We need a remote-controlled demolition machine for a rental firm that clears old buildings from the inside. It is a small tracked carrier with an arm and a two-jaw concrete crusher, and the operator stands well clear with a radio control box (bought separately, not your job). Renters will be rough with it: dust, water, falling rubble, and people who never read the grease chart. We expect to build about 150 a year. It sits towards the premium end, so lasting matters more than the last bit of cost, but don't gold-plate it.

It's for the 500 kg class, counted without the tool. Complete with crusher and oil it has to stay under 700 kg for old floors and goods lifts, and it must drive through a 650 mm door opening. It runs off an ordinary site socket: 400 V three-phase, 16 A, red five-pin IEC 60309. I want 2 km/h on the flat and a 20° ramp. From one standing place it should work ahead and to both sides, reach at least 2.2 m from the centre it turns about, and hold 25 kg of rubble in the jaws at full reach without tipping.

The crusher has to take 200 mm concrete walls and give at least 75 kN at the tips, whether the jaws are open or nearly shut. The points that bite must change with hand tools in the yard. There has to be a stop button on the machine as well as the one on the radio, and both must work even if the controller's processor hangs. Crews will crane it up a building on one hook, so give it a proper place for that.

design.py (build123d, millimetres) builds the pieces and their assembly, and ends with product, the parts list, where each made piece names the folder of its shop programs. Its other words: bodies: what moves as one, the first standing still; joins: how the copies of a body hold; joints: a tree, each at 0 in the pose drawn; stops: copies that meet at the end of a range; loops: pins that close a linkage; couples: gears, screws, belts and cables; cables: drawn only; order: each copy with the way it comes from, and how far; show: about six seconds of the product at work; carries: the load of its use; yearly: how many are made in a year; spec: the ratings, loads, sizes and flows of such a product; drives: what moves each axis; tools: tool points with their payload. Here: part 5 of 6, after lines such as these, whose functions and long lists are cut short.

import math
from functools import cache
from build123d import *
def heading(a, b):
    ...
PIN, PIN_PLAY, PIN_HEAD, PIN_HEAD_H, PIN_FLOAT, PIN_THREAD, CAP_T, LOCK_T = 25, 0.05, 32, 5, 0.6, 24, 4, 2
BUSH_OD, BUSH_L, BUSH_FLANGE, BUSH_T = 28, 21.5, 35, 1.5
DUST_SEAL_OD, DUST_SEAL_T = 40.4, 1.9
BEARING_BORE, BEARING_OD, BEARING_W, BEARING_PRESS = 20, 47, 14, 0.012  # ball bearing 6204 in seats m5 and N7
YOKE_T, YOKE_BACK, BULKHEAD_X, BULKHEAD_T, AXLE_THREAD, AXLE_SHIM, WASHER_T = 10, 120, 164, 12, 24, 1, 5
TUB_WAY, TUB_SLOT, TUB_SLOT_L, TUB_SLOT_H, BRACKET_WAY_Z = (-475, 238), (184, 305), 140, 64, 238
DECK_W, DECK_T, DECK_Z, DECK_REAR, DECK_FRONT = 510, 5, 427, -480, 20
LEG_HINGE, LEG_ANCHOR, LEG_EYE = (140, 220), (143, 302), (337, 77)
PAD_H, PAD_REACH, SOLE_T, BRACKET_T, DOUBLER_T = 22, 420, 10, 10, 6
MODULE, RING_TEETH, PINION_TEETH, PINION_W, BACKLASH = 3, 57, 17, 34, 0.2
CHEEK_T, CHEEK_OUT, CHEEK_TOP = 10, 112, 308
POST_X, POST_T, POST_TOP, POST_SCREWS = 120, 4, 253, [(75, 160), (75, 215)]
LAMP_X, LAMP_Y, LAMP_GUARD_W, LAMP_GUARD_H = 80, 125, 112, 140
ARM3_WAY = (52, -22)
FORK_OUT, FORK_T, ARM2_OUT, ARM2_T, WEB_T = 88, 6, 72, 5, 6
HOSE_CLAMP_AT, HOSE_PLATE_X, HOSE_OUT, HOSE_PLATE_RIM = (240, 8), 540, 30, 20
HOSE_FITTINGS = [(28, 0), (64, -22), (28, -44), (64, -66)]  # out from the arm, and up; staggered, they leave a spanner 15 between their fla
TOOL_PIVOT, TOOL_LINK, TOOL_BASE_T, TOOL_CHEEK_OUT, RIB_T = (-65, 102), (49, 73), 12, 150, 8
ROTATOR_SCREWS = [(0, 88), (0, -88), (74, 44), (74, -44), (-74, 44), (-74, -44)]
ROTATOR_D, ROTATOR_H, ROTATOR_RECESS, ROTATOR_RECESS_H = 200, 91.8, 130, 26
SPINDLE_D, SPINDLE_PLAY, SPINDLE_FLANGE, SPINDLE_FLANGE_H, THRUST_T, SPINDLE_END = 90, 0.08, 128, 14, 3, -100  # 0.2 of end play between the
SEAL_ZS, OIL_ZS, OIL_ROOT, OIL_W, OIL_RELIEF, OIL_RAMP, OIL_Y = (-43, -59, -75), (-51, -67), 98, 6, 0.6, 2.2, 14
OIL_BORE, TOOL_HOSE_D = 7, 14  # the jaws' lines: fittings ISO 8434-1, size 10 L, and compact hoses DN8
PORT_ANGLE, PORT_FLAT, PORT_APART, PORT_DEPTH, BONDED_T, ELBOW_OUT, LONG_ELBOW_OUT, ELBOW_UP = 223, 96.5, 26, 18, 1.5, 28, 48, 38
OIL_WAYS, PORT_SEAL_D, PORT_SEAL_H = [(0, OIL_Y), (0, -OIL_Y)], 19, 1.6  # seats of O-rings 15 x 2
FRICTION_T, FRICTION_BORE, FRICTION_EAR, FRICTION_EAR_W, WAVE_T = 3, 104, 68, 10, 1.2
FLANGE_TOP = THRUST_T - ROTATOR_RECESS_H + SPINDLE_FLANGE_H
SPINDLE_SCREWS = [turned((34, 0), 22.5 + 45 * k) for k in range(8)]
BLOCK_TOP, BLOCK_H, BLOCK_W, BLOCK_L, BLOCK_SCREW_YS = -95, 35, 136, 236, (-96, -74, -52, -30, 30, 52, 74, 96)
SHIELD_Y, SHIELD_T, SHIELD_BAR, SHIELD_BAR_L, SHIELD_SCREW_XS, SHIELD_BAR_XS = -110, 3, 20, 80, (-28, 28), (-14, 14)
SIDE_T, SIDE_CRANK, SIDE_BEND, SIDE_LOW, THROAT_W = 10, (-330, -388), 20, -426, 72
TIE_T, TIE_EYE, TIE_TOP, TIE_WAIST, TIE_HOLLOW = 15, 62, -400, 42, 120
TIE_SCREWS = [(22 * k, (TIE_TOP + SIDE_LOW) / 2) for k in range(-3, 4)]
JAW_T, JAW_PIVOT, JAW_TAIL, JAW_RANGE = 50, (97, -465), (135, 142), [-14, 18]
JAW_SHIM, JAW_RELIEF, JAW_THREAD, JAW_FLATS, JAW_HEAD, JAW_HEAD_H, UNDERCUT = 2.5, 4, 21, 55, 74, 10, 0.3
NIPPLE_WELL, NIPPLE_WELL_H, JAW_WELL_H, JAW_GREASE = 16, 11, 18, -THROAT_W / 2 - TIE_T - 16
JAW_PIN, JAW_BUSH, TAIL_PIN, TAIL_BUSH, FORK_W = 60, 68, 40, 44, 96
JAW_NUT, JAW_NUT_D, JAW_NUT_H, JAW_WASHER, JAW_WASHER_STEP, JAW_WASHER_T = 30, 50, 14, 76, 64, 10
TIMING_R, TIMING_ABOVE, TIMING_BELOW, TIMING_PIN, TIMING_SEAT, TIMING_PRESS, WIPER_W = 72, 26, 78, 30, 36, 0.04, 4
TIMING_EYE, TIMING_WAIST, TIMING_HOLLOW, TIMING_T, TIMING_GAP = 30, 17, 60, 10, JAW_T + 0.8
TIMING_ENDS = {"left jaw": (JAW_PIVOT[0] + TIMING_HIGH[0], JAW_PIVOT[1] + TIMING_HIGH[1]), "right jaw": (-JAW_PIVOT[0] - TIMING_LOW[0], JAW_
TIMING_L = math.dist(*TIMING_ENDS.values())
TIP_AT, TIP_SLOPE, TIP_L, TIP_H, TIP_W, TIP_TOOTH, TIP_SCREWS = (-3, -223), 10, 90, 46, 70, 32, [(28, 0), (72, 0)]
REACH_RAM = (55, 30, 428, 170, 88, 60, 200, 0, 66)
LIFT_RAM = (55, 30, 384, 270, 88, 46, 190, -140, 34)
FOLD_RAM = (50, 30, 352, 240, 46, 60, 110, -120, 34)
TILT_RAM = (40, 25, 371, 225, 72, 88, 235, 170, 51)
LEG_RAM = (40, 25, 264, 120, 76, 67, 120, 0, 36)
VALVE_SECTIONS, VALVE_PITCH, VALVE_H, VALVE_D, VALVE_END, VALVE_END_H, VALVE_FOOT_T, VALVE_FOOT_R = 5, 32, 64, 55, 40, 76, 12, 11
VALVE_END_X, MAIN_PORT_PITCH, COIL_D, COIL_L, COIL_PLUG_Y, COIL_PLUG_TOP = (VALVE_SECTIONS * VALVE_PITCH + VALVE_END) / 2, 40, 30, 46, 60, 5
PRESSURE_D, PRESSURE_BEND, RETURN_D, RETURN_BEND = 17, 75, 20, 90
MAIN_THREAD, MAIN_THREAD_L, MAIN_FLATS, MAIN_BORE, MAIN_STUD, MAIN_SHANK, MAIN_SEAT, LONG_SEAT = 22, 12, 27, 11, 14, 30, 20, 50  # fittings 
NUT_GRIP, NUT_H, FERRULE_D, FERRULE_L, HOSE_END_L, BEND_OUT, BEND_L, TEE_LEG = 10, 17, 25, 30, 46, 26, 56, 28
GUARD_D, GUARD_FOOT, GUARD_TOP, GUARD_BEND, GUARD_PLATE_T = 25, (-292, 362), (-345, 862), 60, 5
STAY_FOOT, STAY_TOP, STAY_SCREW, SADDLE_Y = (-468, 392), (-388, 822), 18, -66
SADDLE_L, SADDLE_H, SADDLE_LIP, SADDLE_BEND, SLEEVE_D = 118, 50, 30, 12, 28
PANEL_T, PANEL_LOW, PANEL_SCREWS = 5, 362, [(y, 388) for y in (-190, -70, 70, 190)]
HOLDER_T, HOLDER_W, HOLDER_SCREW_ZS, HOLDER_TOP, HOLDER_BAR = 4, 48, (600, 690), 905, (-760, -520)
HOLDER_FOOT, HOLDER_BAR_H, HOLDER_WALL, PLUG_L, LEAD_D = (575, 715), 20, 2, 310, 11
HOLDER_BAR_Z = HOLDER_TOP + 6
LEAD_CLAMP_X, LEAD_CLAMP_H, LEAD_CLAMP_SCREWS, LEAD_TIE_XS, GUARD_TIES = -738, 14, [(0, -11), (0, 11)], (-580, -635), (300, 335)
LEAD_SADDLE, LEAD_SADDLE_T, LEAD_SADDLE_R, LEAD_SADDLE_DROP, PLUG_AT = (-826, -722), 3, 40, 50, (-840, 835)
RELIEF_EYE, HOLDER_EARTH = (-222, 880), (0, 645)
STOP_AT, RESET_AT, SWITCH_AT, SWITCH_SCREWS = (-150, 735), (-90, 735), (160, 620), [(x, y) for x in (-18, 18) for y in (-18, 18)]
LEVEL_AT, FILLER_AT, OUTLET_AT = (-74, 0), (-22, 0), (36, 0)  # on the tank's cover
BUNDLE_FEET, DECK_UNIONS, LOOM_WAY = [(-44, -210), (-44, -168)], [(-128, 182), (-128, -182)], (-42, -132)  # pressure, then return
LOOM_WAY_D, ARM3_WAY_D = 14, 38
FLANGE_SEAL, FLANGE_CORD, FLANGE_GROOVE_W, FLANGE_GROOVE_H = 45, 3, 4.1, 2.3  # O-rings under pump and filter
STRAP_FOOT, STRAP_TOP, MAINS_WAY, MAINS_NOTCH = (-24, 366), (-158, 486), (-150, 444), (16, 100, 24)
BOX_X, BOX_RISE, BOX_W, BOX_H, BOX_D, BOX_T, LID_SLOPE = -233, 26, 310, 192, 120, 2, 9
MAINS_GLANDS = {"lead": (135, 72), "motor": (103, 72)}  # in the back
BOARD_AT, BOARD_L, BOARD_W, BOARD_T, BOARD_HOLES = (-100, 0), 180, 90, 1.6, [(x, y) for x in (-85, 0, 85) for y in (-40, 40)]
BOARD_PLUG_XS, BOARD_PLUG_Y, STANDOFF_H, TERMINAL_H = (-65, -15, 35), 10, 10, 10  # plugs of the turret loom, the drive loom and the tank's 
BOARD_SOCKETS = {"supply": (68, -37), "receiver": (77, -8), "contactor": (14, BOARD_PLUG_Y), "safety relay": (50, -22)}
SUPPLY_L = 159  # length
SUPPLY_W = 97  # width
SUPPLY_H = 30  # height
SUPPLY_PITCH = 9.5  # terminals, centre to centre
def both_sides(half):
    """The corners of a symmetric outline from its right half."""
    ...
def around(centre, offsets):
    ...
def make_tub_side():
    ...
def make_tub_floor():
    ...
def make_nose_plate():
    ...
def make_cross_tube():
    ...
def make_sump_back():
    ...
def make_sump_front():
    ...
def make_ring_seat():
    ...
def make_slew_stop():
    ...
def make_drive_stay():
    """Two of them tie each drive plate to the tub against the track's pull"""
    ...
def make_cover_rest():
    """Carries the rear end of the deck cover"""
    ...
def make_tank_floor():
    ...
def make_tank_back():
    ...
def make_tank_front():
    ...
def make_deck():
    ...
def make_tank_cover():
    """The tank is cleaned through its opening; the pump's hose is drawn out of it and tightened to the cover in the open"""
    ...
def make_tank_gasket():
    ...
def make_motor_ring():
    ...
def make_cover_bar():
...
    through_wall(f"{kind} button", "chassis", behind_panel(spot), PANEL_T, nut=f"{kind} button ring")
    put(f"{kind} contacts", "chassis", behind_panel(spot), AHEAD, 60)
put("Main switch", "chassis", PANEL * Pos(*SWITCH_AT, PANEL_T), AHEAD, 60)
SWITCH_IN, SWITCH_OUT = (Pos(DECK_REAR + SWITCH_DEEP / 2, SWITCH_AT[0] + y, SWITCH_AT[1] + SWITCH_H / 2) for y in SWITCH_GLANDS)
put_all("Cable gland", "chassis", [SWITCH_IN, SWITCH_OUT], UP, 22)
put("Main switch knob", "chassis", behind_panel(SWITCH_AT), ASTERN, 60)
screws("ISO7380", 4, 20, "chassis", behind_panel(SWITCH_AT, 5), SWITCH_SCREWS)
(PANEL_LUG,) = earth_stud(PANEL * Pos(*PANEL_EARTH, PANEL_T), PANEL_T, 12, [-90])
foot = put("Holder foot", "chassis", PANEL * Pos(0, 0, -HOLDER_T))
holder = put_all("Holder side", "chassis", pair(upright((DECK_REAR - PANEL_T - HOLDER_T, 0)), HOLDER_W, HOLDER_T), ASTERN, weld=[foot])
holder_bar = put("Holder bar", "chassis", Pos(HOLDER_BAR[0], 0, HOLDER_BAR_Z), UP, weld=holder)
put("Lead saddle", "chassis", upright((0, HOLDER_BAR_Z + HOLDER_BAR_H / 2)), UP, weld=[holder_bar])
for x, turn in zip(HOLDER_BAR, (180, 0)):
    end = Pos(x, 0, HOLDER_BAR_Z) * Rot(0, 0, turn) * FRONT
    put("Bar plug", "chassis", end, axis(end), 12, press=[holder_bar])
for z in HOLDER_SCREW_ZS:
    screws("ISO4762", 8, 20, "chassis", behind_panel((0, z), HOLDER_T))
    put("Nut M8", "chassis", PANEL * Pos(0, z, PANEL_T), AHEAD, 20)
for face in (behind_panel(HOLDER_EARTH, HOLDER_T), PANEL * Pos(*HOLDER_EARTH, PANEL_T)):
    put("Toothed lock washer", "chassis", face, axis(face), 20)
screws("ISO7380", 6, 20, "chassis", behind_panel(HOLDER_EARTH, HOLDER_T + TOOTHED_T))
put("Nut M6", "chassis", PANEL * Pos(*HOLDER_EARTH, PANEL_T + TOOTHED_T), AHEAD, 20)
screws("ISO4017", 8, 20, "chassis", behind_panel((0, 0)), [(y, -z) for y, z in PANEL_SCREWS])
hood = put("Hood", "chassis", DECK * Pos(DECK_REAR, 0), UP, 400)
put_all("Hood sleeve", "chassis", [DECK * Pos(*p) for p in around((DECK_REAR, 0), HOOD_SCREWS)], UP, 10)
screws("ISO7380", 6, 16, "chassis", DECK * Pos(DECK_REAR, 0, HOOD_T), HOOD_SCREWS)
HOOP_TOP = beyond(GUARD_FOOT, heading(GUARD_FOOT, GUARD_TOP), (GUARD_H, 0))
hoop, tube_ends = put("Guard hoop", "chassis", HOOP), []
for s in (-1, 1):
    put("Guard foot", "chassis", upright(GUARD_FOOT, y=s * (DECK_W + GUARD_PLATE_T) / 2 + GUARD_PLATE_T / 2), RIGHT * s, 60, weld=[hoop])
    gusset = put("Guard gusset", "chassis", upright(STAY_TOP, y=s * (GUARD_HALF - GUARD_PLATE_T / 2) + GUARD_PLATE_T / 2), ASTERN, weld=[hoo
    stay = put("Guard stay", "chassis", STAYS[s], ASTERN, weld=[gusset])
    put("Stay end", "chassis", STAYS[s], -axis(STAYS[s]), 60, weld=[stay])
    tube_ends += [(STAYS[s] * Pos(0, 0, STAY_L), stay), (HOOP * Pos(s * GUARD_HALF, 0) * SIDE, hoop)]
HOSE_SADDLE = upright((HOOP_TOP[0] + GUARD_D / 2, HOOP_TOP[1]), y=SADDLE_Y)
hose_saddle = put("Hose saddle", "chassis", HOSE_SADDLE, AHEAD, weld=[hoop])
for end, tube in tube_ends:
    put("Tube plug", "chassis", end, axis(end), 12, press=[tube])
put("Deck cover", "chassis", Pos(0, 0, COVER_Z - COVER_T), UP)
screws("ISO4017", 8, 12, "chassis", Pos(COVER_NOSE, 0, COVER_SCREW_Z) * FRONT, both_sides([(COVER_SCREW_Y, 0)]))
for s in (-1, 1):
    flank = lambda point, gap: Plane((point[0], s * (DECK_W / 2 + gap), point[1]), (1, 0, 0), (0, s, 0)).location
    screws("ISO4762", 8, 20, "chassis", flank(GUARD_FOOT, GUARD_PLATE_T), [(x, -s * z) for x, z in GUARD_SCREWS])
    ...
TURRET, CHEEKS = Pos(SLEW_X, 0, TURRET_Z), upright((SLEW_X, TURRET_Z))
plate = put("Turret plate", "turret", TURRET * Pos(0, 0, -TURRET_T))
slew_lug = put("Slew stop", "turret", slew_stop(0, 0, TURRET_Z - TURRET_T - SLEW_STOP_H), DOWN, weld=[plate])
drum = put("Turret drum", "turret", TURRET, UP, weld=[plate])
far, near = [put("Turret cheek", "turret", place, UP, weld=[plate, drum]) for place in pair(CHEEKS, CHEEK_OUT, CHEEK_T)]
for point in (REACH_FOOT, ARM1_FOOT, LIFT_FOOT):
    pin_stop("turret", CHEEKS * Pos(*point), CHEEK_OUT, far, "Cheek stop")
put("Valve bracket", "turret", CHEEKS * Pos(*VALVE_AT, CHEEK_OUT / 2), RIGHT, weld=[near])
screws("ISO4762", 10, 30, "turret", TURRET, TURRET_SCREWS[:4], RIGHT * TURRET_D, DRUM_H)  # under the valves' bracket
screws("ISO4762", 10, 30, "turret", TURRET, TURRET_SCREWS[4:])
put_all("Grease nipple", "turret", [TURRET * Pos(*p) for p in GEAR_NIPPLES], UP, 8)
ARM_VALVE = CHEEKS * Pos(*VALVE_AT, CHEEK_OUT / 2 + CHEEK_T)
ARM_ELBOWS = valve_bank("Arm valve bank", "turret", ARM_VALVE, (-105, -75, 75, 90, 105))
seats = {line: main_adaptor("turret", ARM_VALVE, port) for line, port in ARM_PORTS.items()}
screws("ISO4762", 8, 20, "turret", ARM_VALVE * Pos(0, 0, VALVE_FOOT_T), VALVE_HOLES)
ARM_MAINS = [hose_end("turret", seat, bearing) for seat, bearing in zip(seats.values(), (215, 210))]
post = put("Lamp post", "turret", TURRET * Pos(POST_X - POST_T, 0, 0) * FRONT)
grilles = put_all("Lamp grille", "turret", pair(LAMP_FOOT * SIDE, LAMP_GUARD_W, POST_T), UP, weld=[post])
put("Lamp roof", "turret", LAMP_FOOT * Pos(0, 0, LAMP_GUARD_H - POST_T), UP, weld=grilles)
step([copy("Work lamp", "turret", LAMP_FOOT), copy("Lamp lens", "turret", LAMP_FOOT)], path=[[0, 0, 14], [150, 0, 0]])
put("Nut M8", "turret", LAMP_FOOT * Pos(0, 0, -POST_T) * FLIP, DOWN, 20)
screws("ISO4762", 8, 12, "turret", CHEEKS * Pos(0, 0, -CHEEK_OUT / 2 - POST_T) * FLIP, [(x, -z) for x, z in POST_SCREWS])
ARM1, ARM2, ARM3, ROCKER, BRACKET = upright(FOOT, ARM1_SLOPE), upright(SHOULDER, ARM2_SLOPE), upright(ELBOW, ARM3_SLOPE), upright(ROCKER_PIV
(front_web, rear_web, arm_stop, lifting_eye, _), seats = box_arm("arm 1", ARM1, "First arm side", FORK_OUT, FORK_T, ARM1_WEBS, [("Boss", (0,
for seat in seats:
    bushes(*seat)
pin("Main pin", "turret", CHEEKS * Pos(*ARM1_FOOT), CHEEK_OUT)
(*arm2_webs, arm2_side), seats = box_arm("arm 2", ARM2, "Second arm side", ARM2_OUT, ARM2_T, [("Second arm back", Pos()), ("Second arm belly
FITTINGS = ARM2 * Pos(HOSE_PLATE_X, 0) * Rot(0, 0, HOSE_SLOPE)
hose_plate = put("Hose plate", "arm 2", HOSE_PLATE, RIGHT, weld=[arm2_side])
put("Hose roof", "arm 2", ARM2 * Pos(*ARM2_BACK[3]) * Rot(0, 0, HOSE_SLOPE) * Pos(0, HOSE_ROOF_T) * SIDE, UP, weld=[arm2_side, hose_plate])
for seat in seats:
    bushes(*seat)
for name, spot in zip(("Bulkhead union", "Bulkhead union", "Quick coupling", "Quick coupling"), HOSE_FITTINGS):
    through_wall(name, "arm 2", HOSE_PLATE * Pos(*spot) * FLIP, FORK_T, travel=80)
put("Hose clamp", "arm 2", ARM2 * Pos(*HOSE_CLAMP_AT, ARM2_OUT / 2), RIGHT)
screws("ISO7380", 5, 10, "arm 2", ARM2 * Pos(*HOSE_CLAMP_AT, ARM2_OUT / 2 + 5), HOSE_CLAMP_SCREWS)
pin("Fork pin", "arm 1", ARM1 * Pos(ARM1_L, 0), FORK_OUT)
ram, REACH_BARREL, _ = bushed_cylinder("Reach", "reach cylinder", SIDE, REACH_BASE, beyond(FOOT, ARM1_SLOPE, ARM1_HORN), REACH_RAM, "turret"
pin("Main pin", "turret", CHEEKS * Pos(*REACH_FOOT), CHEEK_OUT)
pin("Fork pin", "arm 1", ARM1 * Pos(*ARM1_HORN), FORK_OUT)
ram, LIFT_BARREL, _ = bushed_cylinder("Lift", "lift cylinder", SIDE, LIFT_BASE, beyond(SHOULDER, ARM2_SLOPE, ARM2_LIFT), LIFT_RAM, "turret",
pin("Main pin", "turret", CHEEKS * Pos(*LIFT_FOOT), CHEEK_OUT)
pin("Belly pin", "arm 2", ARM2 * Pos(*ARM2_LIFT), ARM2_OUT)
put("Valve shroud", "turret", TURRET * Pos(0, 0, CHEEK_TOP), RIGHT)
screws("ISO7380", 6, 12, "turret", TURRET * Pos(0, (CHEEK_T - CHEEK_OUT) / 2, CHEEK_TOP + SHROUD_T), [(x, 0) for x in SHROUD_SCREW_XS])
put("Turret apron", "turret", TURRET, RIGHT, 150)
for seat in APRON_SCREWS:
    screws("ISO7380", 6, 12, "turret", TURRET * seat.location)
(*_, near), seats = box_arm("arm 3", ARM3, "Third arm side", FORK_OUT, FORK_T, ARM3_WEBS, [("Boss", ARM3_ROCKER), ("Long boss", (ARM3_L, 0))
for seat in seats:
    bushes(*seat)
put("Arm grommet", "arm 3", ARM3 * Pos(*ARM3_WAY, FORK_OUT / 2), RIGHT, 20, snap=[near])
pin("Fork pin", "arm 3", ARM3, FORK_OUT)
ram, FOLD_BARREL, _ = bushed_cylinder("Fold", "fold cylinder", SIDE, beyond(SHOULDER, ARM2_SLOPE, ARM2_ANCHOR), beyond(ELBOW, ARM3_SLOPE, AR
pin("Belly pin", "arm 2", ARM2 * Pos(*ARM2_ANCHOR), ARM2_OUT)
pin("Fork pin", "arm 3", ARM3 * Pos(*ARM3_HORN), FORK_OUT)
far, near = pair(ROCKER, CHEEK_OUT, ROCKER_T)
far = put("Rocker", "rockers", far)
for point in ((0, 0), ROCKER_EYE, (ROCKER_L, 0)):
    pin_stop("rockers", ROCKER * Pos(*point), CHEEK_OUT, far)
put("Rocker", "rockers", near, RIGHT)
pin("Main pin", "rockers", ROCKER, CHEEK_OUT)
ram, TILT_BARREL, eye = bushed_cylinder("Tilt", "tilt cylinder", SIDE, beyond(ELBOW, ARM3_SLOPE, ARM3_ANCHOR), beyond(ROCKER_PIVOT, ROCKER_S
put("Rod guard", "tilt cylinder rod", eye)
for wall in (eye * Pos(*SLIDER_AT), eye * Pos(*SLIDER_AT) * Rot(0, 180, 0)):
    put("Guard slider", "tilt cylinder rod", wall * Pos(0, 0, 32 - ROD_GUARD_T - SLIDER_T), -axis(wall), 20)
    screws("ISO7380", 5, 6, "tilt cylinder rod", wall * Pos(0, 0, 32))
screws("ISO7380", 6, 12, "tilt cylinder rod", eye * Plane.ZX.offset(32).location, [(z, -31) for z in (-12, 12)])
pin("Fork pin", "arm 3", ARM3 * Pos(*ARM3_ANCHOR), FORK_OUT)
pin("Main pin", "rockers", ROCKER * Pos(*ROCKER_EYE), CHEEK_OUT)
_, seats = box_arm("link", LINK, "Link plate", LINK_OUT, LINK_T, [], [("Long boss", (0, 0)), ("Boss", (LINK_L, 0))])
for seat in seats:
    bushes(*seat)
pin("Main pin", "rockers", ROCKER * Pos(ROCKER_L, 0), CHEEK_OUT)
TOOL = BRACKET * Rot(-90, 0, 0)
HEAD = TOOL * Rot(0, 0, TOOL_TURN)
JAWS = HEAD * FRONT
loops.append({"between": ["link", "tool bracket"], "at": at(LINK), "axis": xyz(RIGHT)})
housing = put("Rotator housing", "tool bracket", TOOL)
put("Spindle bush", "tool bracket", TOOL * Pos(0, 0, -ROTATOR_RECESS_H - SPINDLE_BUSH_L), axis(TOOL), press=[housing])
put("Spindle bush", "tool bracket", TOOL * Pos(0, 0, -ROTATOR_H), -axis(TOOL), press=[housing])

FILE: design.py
for z in sorted(SEAL_ZS):
    put("Spindle seal", "tool bracket", TOOL * Pos(0, 0, z), axis(TOOL), 100)
put("Thrust washer", "tool bracket", TOOL * Pos(0, 0, -ROTATOR_RECESS_H), axis(TOOL))
spindle = put("Rotator spindle", "crusher", HEAD, axis(TOOL))
friction = put("Friction ring", "tool bracket", TOOL * Pos(0, 0, FLANGE_TOP), axis(TOOL))
put("Wave spring", "tool bracket", TOOL * Pos(0, 0, FLANGE_TOP + FRICTION_T - 0.1), axis(TOOL))
put_all("Port seal", "crusher", [HEAD * Pos(*way, SPINDLE_END - PORT_SEAL_H / 2) for way in OIL_WAYS], -axis(TOOL))
put("Thrust washer", "crusher", HEAD * Pos(0, 0, BLOCK_TOP), -axis(TOOL))  # this one takes the arm's push
put("Head block", "crusher", HEAD * Pos(0, 0, BLOCK_TOP), -axis(TOOL))
UNDER_BLOCK = HEAD * Pos(0, 0, BLOCK_TOP - BLOCK_H) * FLIP
ADAPTORS = [fitting("Port adaptor", "crusher", UNDER_BLOCK * Pos(x, -y)) for x, y in OIL_WAYS]
screws("ISO4762", 10, 45, "crusher", UNDER_BLOCK, SPINDLE_SCREWS)
ELBOWS = [fitting("Port elbow", "tool bracket", TOOL * oil_port(k).location) for k in range(2)]
SHIELD = HEAD * Pos(0, SHIELD_Y, BLOCK_TOP - BLOCK_H - SHIELD_BAR / 2)
put("Shield bar", "crusher", SHIELD * Pos(0, SHIELD_BAR / 2), -axis(TOOL))
screws("ISO4762", 6, 30, "crusher", SHIELD * Pos(0, SHIELD_BAR / 2, -SHIELD_BAR / 2) * FLIP, [(x, 0) for x in SHIELD_BAR_XS])
put("Hose shield", "crusher", SHIELD * SIDE, axis(SHIELD * SIDE))
screws("ISO7380", 5, 12, "crusher", SHIELD * SIDE * Pos(0, 0, SHIELD_T), [(x, 0) for x in SHIELD_SCREW_XS])
hinge("tool rotation", "tool bracket", "crusher", TOOL * Pos(0, 0, -ROTATOR_H / 2), holds_by=[friction, spindle])
aside("jaws")
BACK = Rot(0, 180, 0)
PIVOTS = [JAWS * Pos(*p) for p in both_sides([JAW_PIVOT])]
put("Pivot tie", "crusher", JAWS * BACK * Pos(0, 0, THROAT_W / 2))
put_all("Jaw bolt", "crusher", [p * Pos(0, 0, -THROAT_W / 2 - TIE_T) * FLIP for p in PIVOTS], -axis(JAWS))
put_all("Jaw spacer", "crusher", [p * Pos(0, 0, -THROAT_W / 2) for p in PIVOTS], axis(JAWS))
timing = JAWS * Pos(*TIMING_ENDS["right jaw"]) * Rot(0, 0, heading(TIMING_ENDS["right jaw"], TIMING_ENDS["left jaw"]))
aside("timing link")
far = put("Timing link", "timing link", timing * Pos(0, 0, -TIMING_GAP / 2 - TIMING_T))
put_all("Timing pin", "timing link", [timing * Pos(x, 0) for x in (0, TIMING_L)], -axis(JAWS), press=[far])
put_all("Grease nipple", "timing link", [timing * Pos(x, 0, TIMING_GAP / 2 + TIMING_T - NIPPLE_WELL_H) for x in (0, TIMING_L)], axis(JAWS), 20)
bring(axis(JAWS))
teeth = {}
for kind, name, frame in (("Jaw", "right jaw", PIVOTS[1] * BACK), ("Counter jaw", "left jaw", PIVOTS[0])):
    aside(name)
    jaw = put(kind, name, frame * Pos(0, 0, -JAW_T / 2))
    put("Jaw bush", name, frame * Pos(0, 0, -JAW_T / 2), axis(frame), press=[jaw])
    put("Tail bush", name, frame * Pos(*JAW_TAIL, -JAW_T / 2), axis(frame), press=[jaw])
    seat = JAWS * Pos(*TIMING_ENDS[name])
    put("Timing bush", name, seat * Pos(0, 0, WIPER_W - JAW_T / 2), axis(frame), press=[jaw])
    for face in (seat, seat * FLIP):
        put("Pin wiper", name, face * Pos(0, 0, JAW_T / 2 - WIPER_W), axis(face), 10, press=[jaw])
    shoe = frame * Pos(*TIP_AT) * Rot(0, 0, TIP_SLOPE) * Rot(90 if name == "right jaw" else -90, 0, 0)
    teeth[name] = {"on": put("Jaw tip", name, shoe, axis(shoe, -1, 0, 0), 120), "at": at(shoe, -TIP_TOOTH, 0, 0)}
    screws("ISO7380", 10, 70, name, shoe * Plane.XZ.offset(TIP_W / 2).location, TIP_SCREWS)
    bring(axis(JAWS))
    hinge(name, "crusher", name, frame, JAW_RANGE if name == "right jaw" else None)
put("Timing link", "timing link", timing * Pos(0, 0, TIMING_GAP / 2), axis(JAWS))
hinge("timing link", "right jaw", "timing link", timing)
loops.append({"between": ["timing link", "left jaw"], "at": at(timing, TIMING_L, 0, 0), "axis": xyz(axis(JAWS))})
put_all("Jaw spacer", "crusher", [p * Pos(0, 0, THROAT_W / 2) * FLIP for p in PIVOTS], axis(JAWS))
LEFT_TAIL, RIGHT_TAIL = both_sides(around(JAW_PIVOT, [JAW_TAIL]))
ram, JAW_BARREL, eye = cylinder("Jaw", "jaw cylinder", JAWS, RIGHT_TAIL, LEFT_TAIL, JAW_RAM_CLOSED, JAW_RAM_STROKE, "right jaw", "left jaw")
step(ram, axis(TOOL), 350)
for part, end in (("barrel", JAW_BARREL * FLIP), ("rod", eye * BACK)):
    pin("Tail pin", f"jaw cylinder {part}", end, FORK_W, "Tail cap")
put("Pivot tie", "crusher", JAWS * Pos(0, 0, THROAT_W / 2), axis(JAWS))
SHOULDERS = [p * Pos(0, 0, THROAT_W / 2 + TIE_T + JAW_SHIM) for p in PIVOTS]
for name, z in (("Jaw shim", -JAW_SHIM), ("Jaw washer", 0), ("Jaw nut", JAW_WASHER_T), ("Grease nipple", JAW_RELIEF + JAW_THREAD - JAW_WELL_H)):
    put_all(name, "crusher", [p * Pos(0, 0, z) for p in SHOULDERS], axis(JAWS), 50)
for side in (JAWS, JAWS * BACK):
    put("Crusher plate", "crusher", side, axis(side))
    screws("ISO7380", 10, 25, "crusher", side * Pos(0, 0, THROAT_W / 2 + TIE_T + SIDE_T), TIE_SCREWS)
bring(-axis(TOOL))
for side in (JAWS, JAWS * BACK):
    screws("ISO7380", 10, 30, "crusher", side * Pos(0, BLOCK_TOP - BLOCK_H / 2, BLOCK_W / 2 + SIDE_T), [(y, 0) for y in BLOCK_SCREW_YS])
pieces["Button screw M10x70"]["finish"] = YELLOW_ZINC
drive("right jaw", ram, 24900, 31000, 8)
aside("tool bracket")
base = put("Tool base", "tool bracket", TOOL)
for place, s in zip(pair(BRACKET, TOOL_CHEEK_OUT, CHEEK_T), (1, -1)):
    cheek = put("Tool cheek", "tool bracket", place, axis(TOOL), weld=[base])
    put("Tool rib", "tool bracket", TOOL * Plane((TOOL_PIVOT[0] - s * RIB_T / 2, s * TOOL_CHEEK_OUT / 2, TOOL_BASE_T), (0, s, 0), (s, 0, 0)).location, LEFT * s, weld=[base, cheek])
    for point in (TOOL_PIVOT, TOOL_LINK):
        ring = put("Tool doubler", "tool bracket", BRACKET * Pos(*point, -s * (TOOL_CHEEK_OUT + DOUBLER_T) / 2 - DOUBLER_T / 2), LEFT * s, weld=[cheek])
        if s > 0:
            pin_stop("tool bracket", BRACKET * Pos(*point), TOOL_CHEEK_OUT + 2 * DOUBLER_T, ring, "Cheek stop")
bring(axis(TOOL))
screws("ISO4017", 10, 30, "tool bracket", TOOL * Pos(0, 0, TOOL_BASE_T), ROTATOR_SCREWS)
bring(-axis(TOOL), 200)
for point in (TOOL_PIVOT, TOOL_LINK):
    pin("Tool pin", "tool bracket", BRACKET * Pos(*point), TOOL_CHEEK_OUT + 2 * DOUBLER_T)

PLUG = Pos(PLUG_AT[0], 0, PLUG_AT[1]) * Rot(0, 14, 0)
step([copy(name, "mains plug", PLUG) for name in ("Mains plug", "Mains connector", "Connector boot")], ASTERN)
hinge("plug on its cable", "chassis", "mains plug", PLUG * SIDE, slack=True)  # it dangles every way on its lead
step([copy("Cable tie", "chassis", Pos(x, 0, HOLDER_BAR_Z) * FRONT, tie=[holder_bar]) for x in LEAD_TIE_XS], in_place="tied")
GUARD_LEG = upright(GUARD_FOOT, heading(GUARD_FOOT, GUARD_TOP) - 90, -GUARD_HALF) * Rot(-90, 0, 0) * Rot(0, 0, 45)  # X points to the lead
step([copy("Guard tie", "chassis", GUARD_LEG * Pos(0, 0, up), tie=[hoop]) for up in GUARD_TIES], in_place="tied")
step([copy("Hose tie", "chassis", HOSE_SADDLE, tie=[hose_saddle])], in_place="tied")
LEAD_CLAMP = Pos(LEAD_CLAMP_X, 0, HOLDER_BAR_Z + HOLDER_BAR_H / 2 + LEAD_SADDLE_T)
put("Lead clamp", "chassis", LEAD_CLAMP, UP)

screws("ISO7380", 5, 45, "chassis", LEAD_CLAMP * Pos(0, 0, LEAD_CLAMP_H), LEAD_CLAMP_SCREWS)
put_all("Nut M5", "chassis", [LEAD_CLAMP * Pos(*p, -HOLDER_BAR_H - LEAD_SADDLE_T) * FLIP for p in LEAD_CLAMP_SCREWS], DOWN, 10)


# ---------------------------------------------------------------- hoses and cables

HOSE, SLEEVE, LOOM, MAINS, EARTH = "black rubber", "#26232a fabric", "dark grey plastic", "#e8c21a plastic", "#9bc11c plastic"


def via(body, frame, point=(0, 0, 0), way=(0, 0, 1)):
    return [[body, at(frame, *point), xyz(axis(frame, *way).normalized())]]


def laid(radius, *corners, body="chassis", frame=Pos()):
    """A fixed run: straight from corner to corner, with bends of the given radius."""
    corners = [Vector(c) for c in corners]
    ways = [(b - a).normalized() for a, b in zip(corners, corners[1:])]
    points = via(body, frame, corners[0], ways[0])
    for corner, before, after in zip(corners[1:], ways, ways[1:]):
        reach = radius * math.tan(math.radians(before.get_angle(after) / 2))
        points += via(body, frame, corner - before * reach, before) + via(body, frame, corner + after * reach, after)
    return points + via(body, frame, corners[-1], ways[-1])


def guarded(run, radius, pitch):
    """A run of hose, and the wire that is wound round it."""
    line = Wire([Spline(Vector(a[1]), Vector(b[1]), tangents=(Vector(a[2]), Vector(b[2])), tangent_scalars=(1.15, 1.15)).edge() for a, b in zip(run, run[1:])])
    body, quarters, across, hose, wire = run[0][0], 16 * round(line.length / pitch / 4), LEFT, [], []
    for k in range(quarters + 1):
        ahead = line % (k / quarters)
        across = (across - ahead * across.dot(ahead)).normalized()
        frame = Plane(line @ (k / quarters), across, ahead).location
        hose += via(body, frame)
        wire += via(body, frame * Rot(0, 0, 90 * k), (radius, 0, 0), (0, math.tau * radius, pitch))
    return hose[::16], wire


def cable(d, finish, *runs):
    cables.append({"d": d, "finish": finish, "through": sum(runs, [])})


def out_of(mouth, length, start=0):
    """The first two corners of a run that leaves a fitting."""
    return at(mouth, 0, 0, start), at(mouth, 0, 0, length)


def into(mouth, length, end=0):
    return out_of(mouth, length, end)[::-1]


def into_ram(name, barrel, ram, side):
    return via(f"{name} cylinder barrel", barrel * ram_port(ram, side), way=DOWN)


def pressure_hose(*corners):
    cable(PRESSURE_D, HOSE, laid(PRESSURE_BEND, *corners))


def return_hose(*corners):
    cable(RETURN_D, HOSE, laid(RETURN_BEND, *corners))


# Pump to drive valves and on to the turret; both return through cooler and filter
WORLD, PUMP_OUT, FILTER_IN = Pos(), PUMP_FACE * Pos(62, 0, -52) * FRONT, FILTER * Pos(0, 0, 162)
COOLER_IN, COOLER_OUT = (COOLER * Pos(48, s * 22, 258) * FRONT for s in (1, -1))
pressure_hose(*out_of(PUMP_OUT, 40), (-173, -30, 329), (-170, 42, 392), *into(FROM_PUMP, 75))
pressure_hose(*out_of(FROM_TANK, 83), *into(TO_DECK, 83))
pressure_hose(*out_of(TO_DRIVE_VALVE, 110), (170, 167, 320), *into(DRIVE_MAINS["pressure"], 81))
pressure_hose(*out_of(DRIVE_MAINS["carry-over"], 117), (299, -71, 368), (222, -211, 380), *into(FROM_CARRY_OVER, 60))
return_hose(*out_of(DRIVE_MAINS["return"], 70), (335, -80, 385), (229, -182, 398), (117, -175, 358), *into(FROM_DRIVE_VALVE, 27))
cable(15, PLATED, laid(0, at(RETURN_TEE, -TEE_LEG, 0, BEND_OUT), at(RETURN_ELBOW, TEE_LEG, 0, BEND_OUT)))  # steel tube 15 x 1.5
return_hose(*out_of(TO_COOLER, 70), (-215, -170, 685), *into(COOLER_IN, 90))
return_hose(*out_of(COOLER_OUT, 59), *into(FILTER_IN, 40))

# Drive valves to slew motor, travel motors and legs; the two legs of each end share a section
for row, side in enumerate((1, -1)):
    cable(10, HOSE, laid(34, *out_of(DRIVE_ELBOWS[0, row], 39 + 29 * row), (180, -16 + side * 6, 314 + side * 13), *into(SLEW_DRIVE * Pos(36, side * 14, -50) * FRONT, 25)))
    for section, s, rise, x, level in ((1, 1, 26, 153, 288), (2, -1, 47, 185, 293)):
        port = at(TRAVEL_MOTORS[s], side * s * 14, 36, -42)
        beside_tub = [(along, port[1], level - 11 * row) for along in (x - side * 17, port[0])]
        cable(10, HOSE, laid(34, *out_of(DRIVE_ELBOWS[section, row], rise + 29 * row), (283, s * 20 - 19 * row, level + 30 - 11 * row), *beside_tub, port))
    for name, (e, s) in LEGS.items():
        y, z, x = s * 7, BRACKET_WAY_Z + side * 7, at(LEG_BARRELS[name] * ram_port(LEG_RAM, side))[0]
        if e > 0:
            run = [*out_of(DRIVE_ELBOWS[4, row], 34 - 14 * row), (439 + 37 * row, 5 + side * 26, 323 - 43 * row), (495 + side * 3, y, z)]
        else:
            run = [*out_of(DRIVE_ELBOWS[3, row], 70 + 48 * row), (265 + side * 18, s * 23, 332), (186, s * (136 + side * 6), 308), (-380, s * (136 + side * 6), 326), (TUB_WAY[0], s * 136, z), (TUB_WAY[0], y, z)]
        cable(9, HOSE, laid(28, *run, (x, y, z), (x, s * 70, 254), (x, s * LEG_HINGE[0], 254)), into_ram(name, LEG_BARRELS[name], LEG_RAM, side))


def bundle(body, stations, k):
    """One line of a bundle; k counts the lines from the middle."""
    return [p for point, way, apart in stations for p in via(body, WORLD, Vector(point) + Vector(apart) * k, way)]


def over_hood(k):
    stations = [((-65, -199, 579), (-0.5, -0.25, 1), (0, 10, 0)), ((-191, -219, 728), (-0.8, -0.15, 1), (8, 6, 6)), ((-252, -172, 836), (-0.3, 0.8, 0.8), (10, 0, 0)), ((-267, SADDLE_Y, HOOP_TOP[1] + SADDLE_H - HOLDER_T - SLEEVE_D / 2), LEFT, (10, 0, 0)), ((-196, 45, 808), (0.65, 0.05, -0.75), (4, -9, 2)), ((-102, 42, 680), (0.7, 0.3, -0.65), (3, -10, 1))]
    return bundle("chassis", stations, k)


def slew_slack(k):
    """Hangs behind the turret, which draws it out as it slews; the hoses are 950 or more long from the saddle's tie to the valves"""
    return bundle("turret", [((-52, 118, 574), (0, 0.35, -1), (11, -2, -1)), ((-60, 50, 450), (-0.1, -1, -0.25), (11, -2, -2)), ((-54, -84, 473), (0, -1, 0.65), (7, 6, 6))], k)


for k, foot, port in zip((-1, 1), BUNDLE_ENDS, ARM_MAINS):
    cable(RETURN_D if k > 0 else PRESSURE_D, HOSE, via("chassis", foot), over_hood(k), slew_slack(k), via("turret", port, way=DOWN))
    cable(SLEEVE_D, SLEEVE, via("chassis", foot), over_hood(k))
cable(26, SLEEVE, over_hood(2.2))

# Arm valves to the two cylinders on the turret
for row, side in enumerate((1, -1)):
    reach = ARM_ELBOWS[0, row]
    cable(10, HOSE, via("turret", reach), via("turret", CHEEKS, (-76, 107 + 9 * row, 126 + 10 * row), (-1, -0.05, -0.65)), via("reach cylinder barrel", REACH_BARREL, (60, 56, 30 - side * 8), (1, 0, -0.8)), into_ram("reach", REACH_BARREL, REACH_RAM, -side))
    lift = ARM_ELBOWS[1, row]
    round_foot = via("lift cylinder barrel", LIFT_BARREL, (18 + 11 * row, -48 - 2 * row, 20), (0.3, 0, -1))
    cable(10, HOSE, via("turret", lift), via("turret", CHEEKS, (70, 92 + 8 * row, 140 + 12 * row), (1, 0, -0.3)), round_foot, into_ram("lift", LIFT_BARREL, LIFT_RAM, side))


def up_arm(section, row):
    """From the arm valves up through the shroud, and along arm 1."""
    along, out = 14 * (section - 3), 14 * (row - 0.5)
    return via("turret", CHEEKS, (70 + along, CHEEK_TOP + 8, 158 + out), (0, 1, -0.1)) + via("arm 1", ARM1, (390, 20 - along, 132 + out), (1, 0.1, -0.15))


def arch(section, row, high, out):
    return via("turret", ARM_ELBOWS[section, row]) + up_arm(section, row) + via("arm 2", ARM2, (58, high, out), (1, 0, -0.3))


def fitting_end(k, along):
    return via("arm 2", FITTINGS, (along, HOSE_FITTINGS[k][1], ARM2_OUT / 2 + HOSE_FITTINGS[k][0]), AHEAD)


def clamped(row):
    return [p for point in around(HOSE_CLAMP_AT, [(-14, row), (14, row)]) for p in via("arm 2", ARM2, (*point, HOSE_Z), AHEAD)]


HOSE_Z = ARM2_OUT / 2 + HOSE_OUT
cable(48, SLEEVE, up_arm(3, 0.5))  # a spiral guard round the six hoses, drawn smooth
cable(14, HOSE, arch(3, 0, 111, 90), clamped(20), fitting_end(0, -40))
cable(14, HOSE, arch(3, 1, 106, 109), clamped(0), fitting_end(1, -40))
cable(TOOL_HOSE_D, HOSE, arch(4, 0, 87, 101), clamped(-20), fitting_end(2, -60))
cable(TOOL_HOSE_D, HOSE, arch(4, 1, 83, 117), via("arm 2", ARM2, (245, -40, HOSE_Z + 36), (1, -0.4, 0)), fitting_end(3, -60))
for row, side in enumerate((1, -1)):
    # The fold cylinder's hoses cross to the left of arm 2
    cable(10, HOSE, arch(2, row, 0, 0)[:-1], via("arm 2", ARM2, (-5, 95 - side * 7, 21), (0.2, -0.05, -1)), via("arm 2", ARM2, (70, -side * 6 - 10, -90 + side * 4), (0.7, -1, 0)), via("arm 2", ARM2, (262, -56 - side * 4, -60 - side * 5), (1, -0.3, 0)), into_ram("fold", FOLD_BARREL, FOLD_RAM, side))
    # The tilt cylinder's hoses curl in through the side of arm 3.
    x, y = ARM3_WAY[0] - side * 6, ARM3_WAY[1] + side * 3
    cable(10, HOSE, fitting_end(row, 50), via("arm 3", ARM3, (x - 40, y - 8, 80 - side * 6), (1, 0.1, 0)), laid(33, (x, y, 40), (x, y, side * 4), (x + 70, 46, side * 4), (190, 50, side * 4), body="arm 3", frame=ARM3)[1:-1], into_ram("tilt", TILT_BARREL, TILT_RAM, -side))
    # The tool's hoses hang slack beside arm 3.
    elbow, out = ELBOWS[row], 84 + side * 8
    slack = [((18 + 14 * row, -126 - 15 * row, 72 + 16 * row), (0.3, -1, -0.1)), ((132, -196 - 15 * row, out - 80), AHEAD), ((320, -110, out - 16), (1, 0.7, 0.3)), ((480, -24, out), AHEAD)]
    cable(TOOL_HOSE_D, HOSE, fitting_end(2 + row, 110), *[via("arm 3", ARM3, *s) for s in slack], via("tool bracket", elbow, (TOOL_BASE_T - OIL_ZS[row], 0, ELBOW_OUT), ASTERN), via("tool bracket", elbow, (ELBOW_UP, 0, ELBOW_OUT), ASTERN))
    # Two lines in wire guards lead from the rotator to the jaws' cylinder.
    loop = [(-58 + side * 8, -228 - side * 7, -22 - side * 9, (-1, 0, -0.3))]
    loop += [(x, y - side * 10, z, way) for x, y, z, way in ((-160, -219, -56, (-1, 0.2, 0)), (-214, -212, 0, (0, -0.1, 1)), (-155, -228, 54, (1, -0.2, -0.1)))]
    hose, wire = guarded(sum((via("crusher", JAWS, (x, y, z), way) for x, y, z, way in loop), via("crusher", ADAPTORS[row], (0, 0, 36))), TOOL_HOSE_D / 2 + 1.4, 6)
    cable(TOOL_HOSE_D, "#9a9c9e plastic", hose, via("jaw cylinder barrel", JAW_BARREL, (190, 70, side * 13), AHEAD))
    cable(2, PLATED, wire)

# Mains: lead on the floor, plug, saddle and two hanks on the holder, down the guard and in to the main switch
cable(13, HOSE, *[via("mains plug", PLUG, (0, 0, -PLUG_L - down), DOWN) for down in (0, 70)], via("chassis", WORLD, (-1000, -10, 260), (-0.35, -0.05, -1)), via("chassis", WORLD, (-1228, -113, 7), (-1, -0.5, 0)), via("chassis", WORLD, (-1530, -270, 7), (-1, -0.5, 0)))
# A wire grip on the trailing cable hooks to the holder, and leads the cable's weight and drag past plug and lead
relief_eye = (DECK_REAR - PANEL_T - HOLDER_T + RELIEF_EYE[0], RELIEF_EYE[1])
grip = [via("mains plug", PLUG * Rot(0, 0, 90 * k), (0, 7.5, -PLUG_L - 14 - 6 * k), (-2, 0, -1)) for k in range(9)]
cable(2, PLATED, laid(7, *out_of(upright(relief_eye), -HOLDER_W / 2 - 8, HOLDER_T - HOLDER_W / 2), at(PLUG, 24, 24, 20 - PLUG_L)), *grip)
HANK_R, HANK_Z = 38, HOLDER_BAR_Z + (HOLDER_BAR_H + LEAD_D) / 2
over_saddle = [(x, 0, HANK_Z + LEAD_SADDLE_T) for x in (LEAD_SADDLE[0] - LEAD_SADDLE_T - LEAD_D / 2, LEAD_SADDLE[1] + 10)]
guard_leg = [at(GUARD_LEG, (GUARD_D + LEAD_D) / 2, 0, up) for up in (452, 117)]
under_hood = [(MAINS_WAY[0], -264, MAINS_WAY[1]), (MAINS_WAY[0], -187, MAINS_WAY[1]), (-240, -202, 446), (-237, -197, 664), (-310, -138, 769), *into(SWITCH_IN, 93, -20)]
cable(LEAD_D, MAINS, via("mains plug", PLUG), laid(LEAD_SADDLE_R + LEAD_SADDLE_T + LEAD_D / 2, (over_saddle[0][0], 0, PLUG_AT[1]), *over_saddle)[1:], laid(34, (LEAD_TIE_XS[1] - 10, 0, HANK_Z), (-440, 0, HANK_Z), (-365, -92, 855), (-329, -215, 817), *guard_leg, (-228, -264, MAINS_WAY[1]), *under_hood))
for x, turns in ((LEAD_SADDLE[0] + LEAD_SADDLE_R, 2), (HOLDER_BAR[1] - 10, 4)):
    cable(11, "#f08a1e plastic", *[via("chassis", upright((x, HANK_Z + HANK_R + LEAD_SADDLE_T), 90 * k, 3 * k - 6 * turns), (0, -HANK_R, 0), AHEAD) for k in range(4 * turns + 1)])

# Under the hood
cable(11, LOOM, laid(34, *out_of(SWITCH_OUT, 69, -20), (-330, 164, 721), *into(GLANDS["lead"], 54, -10)))
cable(11, LOOM, laid(34, *out_of(MOTOR * Pos(-34, 122, 180), 61), (-316, 118, 678), *into(GLANDS["motor"], 61, -10)))
entry = lambda name, pole, end: GEAR[name] * Pos(*wire_entry(name, pole, end)) * Rot(-90 * end, 0, 0) * Pos(0, 0, -2)
on_board = lambda x, y, high=0: BOARD * Pos(x, y, BOARD_T + high)
for name, spot, pole, outside, inside in [
    ("stop", STOP_AT, 0, [(-240, -120, 722), (-168, -132, 682), (-156, -203, 603)], [(-68, -58, 110), (-7, -62, 107), (-7, -83, 58)]),
    ("reset", RESET_AT, 2, [(-379, -123, 742), (-248, -158, 735), (-183, -204, 603)], [(-70, -80, 106), (9, -86, 106)]),
]:
    cable(5, LOOM, laid(16, *out_of(behind_panel(spot) * FLIP, 62, 47), *outside, *into(GLANDS[name], 42, -40), *[at(INSIDE, *p) for p in inside], *into(entry("Safety relay", pole, -1), 22)))
for name, pole, outside in [
    ("level", 8, [*out_of(HATCH * Pos(*LEVEL_AT), 90, 30), (-380, 180, 570), (-215, 165, 660), (-215, -136, 655), (-205, -196, 632)]),
    ("cooler", 0, [*out_of(COOLER * Pos(54, 0), 285, 238), (-239, -164, 706), (-214, -203, 620)]),
    ("filter", -8, [*out_of(FILTER * Pos(0, 0, 100) * Rot(0, 0, -30) * FRONT, 62, 36)]),
]:
    cable(5, LOOM, laid(16, *outside, *into(GLANDS[name], 32, -25 + pole * 0.5), *into(on_board(BOARD_PLUG_XS[2] - pole, BOARD_PLUG_Y), 28 - pole * 0.8)))
COIL_LOOM_Z = COIL_PLUG_TOP + 2.5
down_from_board = lambda name, k, z: (*out_of(on_board(BOARD_PLUG_XS[k], BOARD_PLUG_Y), 50), *out_of(GLANDS[name], DECK_Z + BOX_RISE - z, -36 - 40 * k))
cable(8, LOOM, laid(25, *down_from_board("drive", 1, 388), (-90, 150, 399), (0, 200, 404), (315, 200, 404), (316, 22, 400), *into(DRIVE_VALVE * Pos(section_x(0), COIL_PLUG_Y + 9, COIL_PLUG_TOP - 6) * Rot(-90, 0, 0), 30)))
to_bundle = laid(25, *down_from_board("turret", 0, 382), (*LOOM_WAY, 393), (*LOOM_WAY, DECK_Z + 10))
cable(8, LOOM, to_bundle, over_hood(2.6), slew_slack(2.7), via("turret", CHEEKS, (-130, 200, 110), (0.4, 1, 0)), via("turret", ARM_VALVE, (section_x(0) - 8, COIL_PLUG_Y, COIL_PLUG_TOP - 6), AHEAD))
cable(6, LOOM, laid(20, *out_of(TURRET.inverse() * ARM_VALVE * Pos(section_x(0), -COIL_PLUG_Y, COIL_PLUG_TOP - 6) * FRONT, -20, -8), (-75, -112, 120), (-90, -105, 30), (-135, -40, 30), (-135, 40, 30), (-64, 135, 30), (10, 135, 30), (10, 135, POST_TOP + 70), (LAMP_X - 28, 135, POST_TOP + 70), body="turret", frame=TURRET))
for body, bank in (("chassis", DRIVE_VALVE), ("turret", ARM_VALVE)):
    # Each loom runs on along the ten plugs of its coils.
    upper = [(section_x(0), COIL_PLUG_Y, COIL_LOOM_Z), (VALVE_END_X, COIL_PLUG_Y, COIL_LOOM_Z), (VALVE_END_X + VALVE_END / 2, VALVE_END_H / 2, COIL_LOOM_Z)]
    cable(5, LOOM, laid(16, *upper, *[(x, -y, z) for x, y, z in reversed(upper)], body=body, frame=bank))
for lug, on_deck, out, up in zip((BOX_LUG, PANEL_LUG), DECK_LUGS, (34, 20), (60, 60)):
    cable(4, EARTH, laid(14, *out_of(lug, out), *into(on_deck, up)))


def wire_up(d, finish, start, lead_out, end, lead_in, *corners):
    cable(d, finish, laid(3.1 * d, *out_of(start, lead_out), *[at(INSIDE, *p) for p in corners], *into(end, lead_in)))


# In the electrical box
LEAD_IN, MOTOR_LEAD = (GLANDS[name] * Pos(0, 0, -10) * FLIP for name in MAINS_GLANDS)
LIVE = "brown plastic"
socket = lambda name, pole=0: on_board(BOARD_SOCKETS[name][0] + pole, BOARD_SOCKETS[name][1], TERMINAL_H)
supply = lambda k: SUPPLY * Pos(SUPPLY_L / 2 - 5, 8 - SUPPLY_W / 2 + (4 - k) * SUPPLY_PITCH, SUPPLY_H - 11) * FRONT
wire_up(3, EARTH, LEAD_IN * Pos(-3, 0), 15, STUD_LUGS[0], 13, (118, 70, 40))  # earth of the lead, under a nut of its own
wire_up(3, EARTH, MOTOR_LEAD * Pos(0, -3), 33, STUD_LUGS[1], 16)  # of the motor
wire_up(3, EARTH, LID_LUG, 12, STUD_LUGS[2], 20, (75, 80, 76))  # of the lid
wire_up(3, EARTH, supply(1), 22, STUD_LUGS[3], 20, (80, 86, 58))  # of the power supply
wire_up(4, LIVE, LEAD_IN * Pos(2, 2), 14, entry("Mains breaker", 2, 1), 16)
wire_up(4, LIVE, entry("Mains breaker", 2, -1), 32, entry("Contactor", 1, -1), 27)
wire_up(4, LIVE, entry("Contactor", 2, 1), 19, MOTOR_LEAD, 14)  # from its overload relay
wire_up(3, LIVE, entry("Mains breaker", 1, -1), 22, entry("Phase relay", 1, -1), 18)
wire_up(3, LIVE, entry("Mains breaker", 0, 1), 16, entry("Control breaker", 0, 1), 16)
wire_up(3, LIVE, entry("Control breaker", 0, -1), 14, supply(3), 20, (80, -69, 78), (66, 0, 78), (64, 82, 77))
wire_up(3, LOOM, ANTENNA * Pos(0, 0, -10) * FLIP, 13, entry("Radio receiver", 2, 1), 12)
wire_up(3, "red plastic", supply(-1), 19, socket("supply", 2.5), 14)  # 24 V
wire_up(3, "blue plastic", supply(0), 19, socket("supply", -2.5), 24)  # 0 V
wire_up(3, LOOM, entry("Radio receiver", 0, 1), 16, socket("receiver"), 16)
wire_up(4, LOOM, entry("Radio receiver", 1, -1), 18, entry("Safety relay", 1, -1), 16, (-71, -31, 103), (-19, -72, 104), (1, -76, 82))  # the receiver's two stop contacts and its start contact
wire_up(3, LOOM, entry("Safety relay", 0, 1), 56, socket("safety relay"), 14, (-60, 88, 30))  # the safety relay's supply and its two paths
wire_up(3, LOOM, entry("Safety relay", 1, 1), 42, entry("Contactor", 0, 1), 22)  # the contactor's mirror contact, in the reset loop
wire_up(3, LOOM, socket("contactor"), 80, entry("Phase relay", 0, -1), 14, (-40, -58, 112), (62, -70, 112))  # the coil's output, and the contactor's closing contact
wire_up(3, LOOM, entry("Phase relay", 0, 1), 44, entry("Contactor", 1, 1), 7, (58, 82, 45))  # on to the overload contact
wire_up(2, LOOM, entry("Contactor", 1, 1), 32, MOTOR_LEAD * Pos(-3, -2), 9)  # on through the motor's thermal switch, and back to the coil

def copies(name, shape):
    return [place * shape for place in places[name]]


if __name__ == "__main__":
    assembly = Compound(children=[
        *copies("Tub floor", make_tub_floor()),  # Tub floor
        *copies("Tub side", make_tub_side()),  # Tub side
        *copies("Cross tube", make_cross_tube()),  # Cross tube
        *copies("Sump back", make_sump_back()),  # Sump back
        *copies("Sump front", make_sump_front()),  # Sump front
        *copies("Cover bar", make_cover_bar()),  # Cover bar
        *copies("Nose plate", make_nose_plate()),  # Nose plate
        *copies("Leg bracket", make_leg_bracket()),  # Leg bracket
        *copies("Leg boss", make_boss()),  # Leg boss
        *copies("Bracket saddle", make_bracket_saddle()),  # Bracket saddle
        *copies("Track beam", make_track_beam()),  # Track beam
        *copies("Beam cover", make_beam_cover()),  # Beam cover
        *copies("Bulkhead", make_bulkhead()),  # Bulkhead
        *copies("Drive plate", make_drive_plate()),  # Drive plate
        *copies("Drive stay", make_drive_stay()),  # Drive stay
        *copies("Ring seat", make_ring_seat()),  # Ring seat
        *copies("Slew stop", make_slew_stop()),  # Slew stop
        *copies("Tank floor", make_tank_floor()),  # Tank floor
        *copies("Tank back", make_tank_back()),  # Tank back
        *copies("Tank front", make_tank_front()),  # Tank front
        *copies("Deck", make_deck()),  # Deck
        *copies("Motor ring", make_motor_ring()),  # Motor ring
        *copies("Tank cover", make_tank_cover()),  # Tank cover
        *copies("Tank gasket", make_tank_gasket()),  # Tank gasket
        *copies("Cover rest", make_cover_rest()),  # Cover rest
        *copies("Sprocket hub", make_sprocket_hub()),  # Sprocket hub
        *copies("Sprocket", make_sprocket()),  # Sprocket
        *copies("Shaft washer", make_shaft_washer()),  # Shaft washer
        *copies("Roller", make_roller()),  # Roller
        *copies("Roller axle", make_roller_axle()),  # Roller axle
        *copies("Roller spacer", make_roller_spacer()),  # Roller spacer
        *copies("Idler", make_idler()),  # Idler
        *copies("Idler axle", make_idler_axle()),  # Idler axle
        *copies("Idler spacer", make_idler_spacer()),  # Idler spacer
        *copies("Idler yoke", make_idler_yoke()),  # Idler yoke
        *copies("Leg", make_leg()),  # Leg
        *copies("Leg sole", make_leg_sole()),  # Leg sole
        *copies("Leg doubler", make_leg_doubler()),  # Leg doubler
        *copies("Foot pin", make_foot_pin()),  # Foot pin
        *copies("Pin cap", make_pin_cap()),  # Pin cap
        *copies("Pin stop", make_pin_stop()),  # Pin stop
        *copies("Pin doubler", make_pin_doubler()),  # Pin doubler
        *copies("Main pin", make_main_pin()),  # Main pin
        *copies("Anchor pin", make_anchor_pin()),  # Anchor pin
        *copies("Slew pinion", make_slew_pinion()),  # Slew pinion
        *copies("Electrical box", make_electrical_box()),  # Electrical box
        *copies("Box foot", make_box_foot()),  # Box foot
        *copies("Box partition", make_box_partition()),  # Box partition
        *copies("Valve board", make_valve_board()),  # Valve board
        *copies("Box lid", make_box_lid()),  # Box lid
        *copies("Lid gasket", make_lid_gasket()),  # Lid gasket
        *copies("Rear panel", make_rear_panel()),  # Rear panel
        *copies("Holder foot", make_holder_foot()),  # Holder foot
        *copies("Holder side", make_holder_side()),  # Holder side
        *copies("Holder bar", make_holder_bar()),  # Holder bar
        *copies("Lead saddle", make_lead_saddle()),  # Lead saddle
        *copies("Bar plug", make_bar_plug()),  # Bar plug
        *copies("Hood", make_hood()),  # Hood
        *copies("Guard hoop", make_guard_hoop()),  # Guard hoop
        *copies("Guard foot", make_guard_foot()),  # Guard foot
        *copies("Guard gusset", make_guard_gusset()),  # Guard gusset
        *copies("Guard stay", make_guard_stay()),  # Guard stay
        *copies("Stay end", make_stay_end()),  # Stay end
        *copies("Hose saddle", make_hose_saddle()),  # Hose saddle
        *copies("Deck cover", make_deck_cover()),  # Deck cover
        *copies("Turret plate", make_turret_plate()),  # Turret plate
        *copies("Turret drum", make_turret_drum()),  # Turret drum
        *copies("Turret apron", make_turret_apron()),  # Turret apron
        *copies("Turret cheek", make_turret_cheek()),  # Turret cheek
        *copies("Valve bracket", make_valve_bracket()),  # Valve bracket
        *copies("Cheek stop", make_pin_stop()),  # Cheek stop
        *copies("Lamp post", make_lamp_post()),  # Lamp post
        *copies("Lamp grille", make_lamp_grille()),  # Lamp grille
        *copies("Lamp roof", make_lamp_roof()),  # Lamp roof
        *copies("First arm side", make_first_arm_side()),  # First arm side
        *copies("Boss", make_boss()),  # Boss
        *copies("First arm front", make_first_arm_front()),  # First arm front
        *copies("First arm web", make_first_arm_web()),  # First arm web
        *copies("Arm stop", make_arm_stop()),  # Arm stop
        *copies("Lifting eye", make_lifting_eye()),  # Lifting eye
        *copies("Second arm side", make_second_arm_side()),  # Second arm side
        *copies("Short boss", make_short_boss()),  # Short boss
        *copies("Second arm back", make_second_arm_back()),  # Second arm back
        *copies("Second arm belly", make_second_arm_belly()),  # Second arm belly
        *copies("Hose plate", make_hose_plate()),  # Hose plate
        *copies("Hose roof", make_hose_roof()),  # Hose roof
        *copies("Fork pin", make_fork_pin()),  # Fork pin
        *copies("Belly pin", make_belly_pin()),  # Belly pin
        *copies("Valve shroud", make_valve_shroud()),  # Valve shroud
        *copies("Third arm side", make_third_arm_side()),  # Third arm side
        *copies("Long boss", make_long_boss()),  # Long boss
        *copies("Third arm back", make_third_arm_back()),  # Third arm back
        *copies("Third arm web", make_third_arm_web()),  # Third arm web
        *copies("Rocker", make_rocker()),  # Rocker
        *copies("Rod guard", make_rod_guard()),  # Rod guard
        *copies("Guard slider", make_guard_slider()),  # Guard slider
        *copies("Link plate", make_link_plate()),  # Link plate
        *copies("Rotator housing", make_rotator_housing()),  # Rotator housing
        *copies("Thrust washer", make_thrust_washer()),  # Thrust washer
        *copies("Rotator spindle", make_rotator_spindle()),  # Rotator spindle
        *copies("Friction ring", make_friction_ring()),  # Friction ring
        *copies("Head block", make_head_block()),  # Head block
        *copies("Shield bar", make_shield_bar()),  # Shield bar
        *copies("Hose shield", make_hose_shield()),  # Hose shield
        *copies("Crusher plate", make_crusher_plate()),  # Crusher plate
        *copies("Pivot tie", make_pivot_tie()),  # Pivot tie
        *copies("Jaw bolt", make_jaw_bolt()),  # Jaw bolt
        *copies("Jaw spacer", make_jaw_spacer()),  # Jaw spacer
        *copies("Timing link", make_timing_link()),  # Timing link
        *copies("Timing pin", make_timing_pin()),  # Timing pin
        *copies("Jaw", make_jaw()),  # Jaw
        *copies("Counter jaw", make_counter_jaw()),  # Counter jaw
        *copies("Jaw tip", make_jaw_tip()),  # Jaw tip
        *copies("Tail pin", make_tail_pin()),  # Tail pin
        *copies("Tail cap", make_tail_cap()),  # Tail cap
        *copies("Jaw washer", make_jaw_washer()),  # Jaw washer
        *copies("Tool base", make_tool_base()),  # Tool base
        *copies("Tool cheek", make_tool_cheek()),  # Tool cheek
        *copies("Tool doubler", make_pin_doubler()),  # Tool doubler
        *copies("Tool rib", make_tool_rib()),  # Tool rib
        *copies("Tool pin", make_tool_pin()),  # Tool pin
        *copies("Blind nut M8", make_blind_nut(8)),  # Blind nut M8
        *copies("Blind nut M6", make_blind_nut(6)),  # Blind nut M6
        *copies("Blind nut M12", make_blind_nut(12)),  # Blind nut M12
        *copies("Drain plug", make_drain_plug()),  # Drain plug
        *copies("Drain seal", make_washer(14.2, 18, BONDED_T)),  # Drain seal
        *copies("Outlet seal", make_washer(22.7, 30, BONDED_T)),  # Outlet seal
        *copies("Flanged bush", make_flanged_bush()),  # Flanged bush
        *copies("Dust seal", make_washer(BUSH_FLANGE, DUST_SEAL_OD, DUST_SEAL_T)),  # Dust seal
        *copies("Anchor bush", make_ring(PIN, BUSH_OD, BRACKET_T)),  # Anchor bush
        *copies("Grease nipple", make_grease_nipple_nipple()),  # Grease nipple
        *copies("Bulkhead union", make_bulkhead_union()),  # Bulkhead union
        *copies("Lock nut M20", make_nut(20, 24, 3)),  # Lock nut M20
        *copies("Lock nut M22", make_nut(MAIN_THREAD, 30, 7)),  # Lock nut M22
        *copies("Main union", make_main_nipple(MAIN_SHANK, MAIN_SEAT)),  # Main union
        *copies("Main adaptor", make_main_nipple(MAIN_STUD, MAIN_SEAT)),  # Main adaptor
        *copies("Long adaptor", make_main_nipple(MAIN_STUD, LONG_SEAT)),  # Long adaptor
        *copies("Hose end", make_hose_end()),  # Hose end
        *copies("Hose bend", make_hose_bend()),  # Hose bend
        *copies("Swivel elbow", make_swivel_elbow()),  # Swivel elbow
        *copies("Swivel tee", make_swivel_tee()),  # Swivel tee
        *copies("Loom grommet", make_grommet(LOOM_WAY_D, DECK_T)),  # Loom grommet
        *copies("Drive valve bank", make_valve_bank(8, DRIVE_PORTS)),  # Drive valve bank
        *copies("Cap screw M8x20", make_screw("ISO4762", 8, 20)),  # Cap screw M8x20
        *copies("Travel motor", make_travel_motor()),  # Travel motor
        *copies("Travel motor shaft", make_motor_shaft(64, 37)),  # Travel motor shaft
        *copies("Cap screw M10x25", make_screw("ISO4762", 10, 25)),  # Cap screw M10x25
        *copies("Lock washer M8", make_ring(8.7, 13.5, LOCK_T)),  # Lock washer M8
        *copies("Hex bolt M8x20", make_screw("ISO4017", 8, 20)),  # Hex bolt M8x20
        *copies("Nut M12", make_nut(12, 18, 10.8)),  # Nut M12
        *copies("Hex bolt M12x60", make_screw("ISO4017", 12, 60)),  # Hex bolt M12x60
        *copies("Bearing inner ring", make_ring(BEARING_BORE, 28.6, BEARING_W)),  # Bearing inner ring
        *copies("Bearing outer ring", make_ring(29.2, BEARING_OD, BEARING_W)),  # Bearing outer ring
        *copies("Axle shim", make_washer(10.5, 25, AXLE_SHIM)),  # Axle shim
        *copies("Button screw M10x20", make_screw("ISO7380", 10, 20)),  # Button screw M10x20
        *copies("Rubber track", make_rubber_track()),  # Rubber track
        *copies("Foot pad", make_foot_pad()),  # Foot pad
        *copies("Leg cylinder barrel", make_ram_barrel(LEG_RAM)),  # Leg cylinder barrel
        *copies("Leg cylinder rod", make_ram_rod(LEG_RAM)),  # Leg cylinder rod
        *copies("Lock washer M10", make_ring(10.7, 16.6, LOCK_T)),  # Lock washer M10
        *copies("Hex bolt M10x20", make_screw("ISO4017", 10, 20)),  # Hex bolt M10x20
        *copies("Slew motor", make_slew_motor()),  # Slew motor
        *copies("Slew motor shaft", make_motor_shaft(68, PINION_W - 1)),  # Slew motor shaft
        *copies("Slewing ring outer", make_ring_outer()),  # Slewing ring outer
        *copies("Slewing ring inner", make_ring_inner()),  # Slewing ring inner
        *copies("Bell housing", make_bell_housing()),  # Bell housing
        *copies("Flange seal", make_o_ring(FLANGE_SEAL, FLANGE_CORD)),  # Flange seal
        *copies("Gear pump", make_gear_pump()),  # Gear pump
        *copies("Gear pump shaft", make_pump_shaft()),  # Gear pump shaft
        *copies("Cap screw M8x30", make_screw("ISO4762", 8, 30)),  # Cap screw M8x30
        *copies("Jaw coupling", make_jaw_coupling()),  # Jaw coupling
        *copies("Electric motor", make_electric_motor()),  # Electric motor
        *copies("Electric motor shaft", make_electric_motor_shaft()),  # Electric motor shaft
        *copies("Oil cooler", make_oil_cooler()),  # Oil cooler
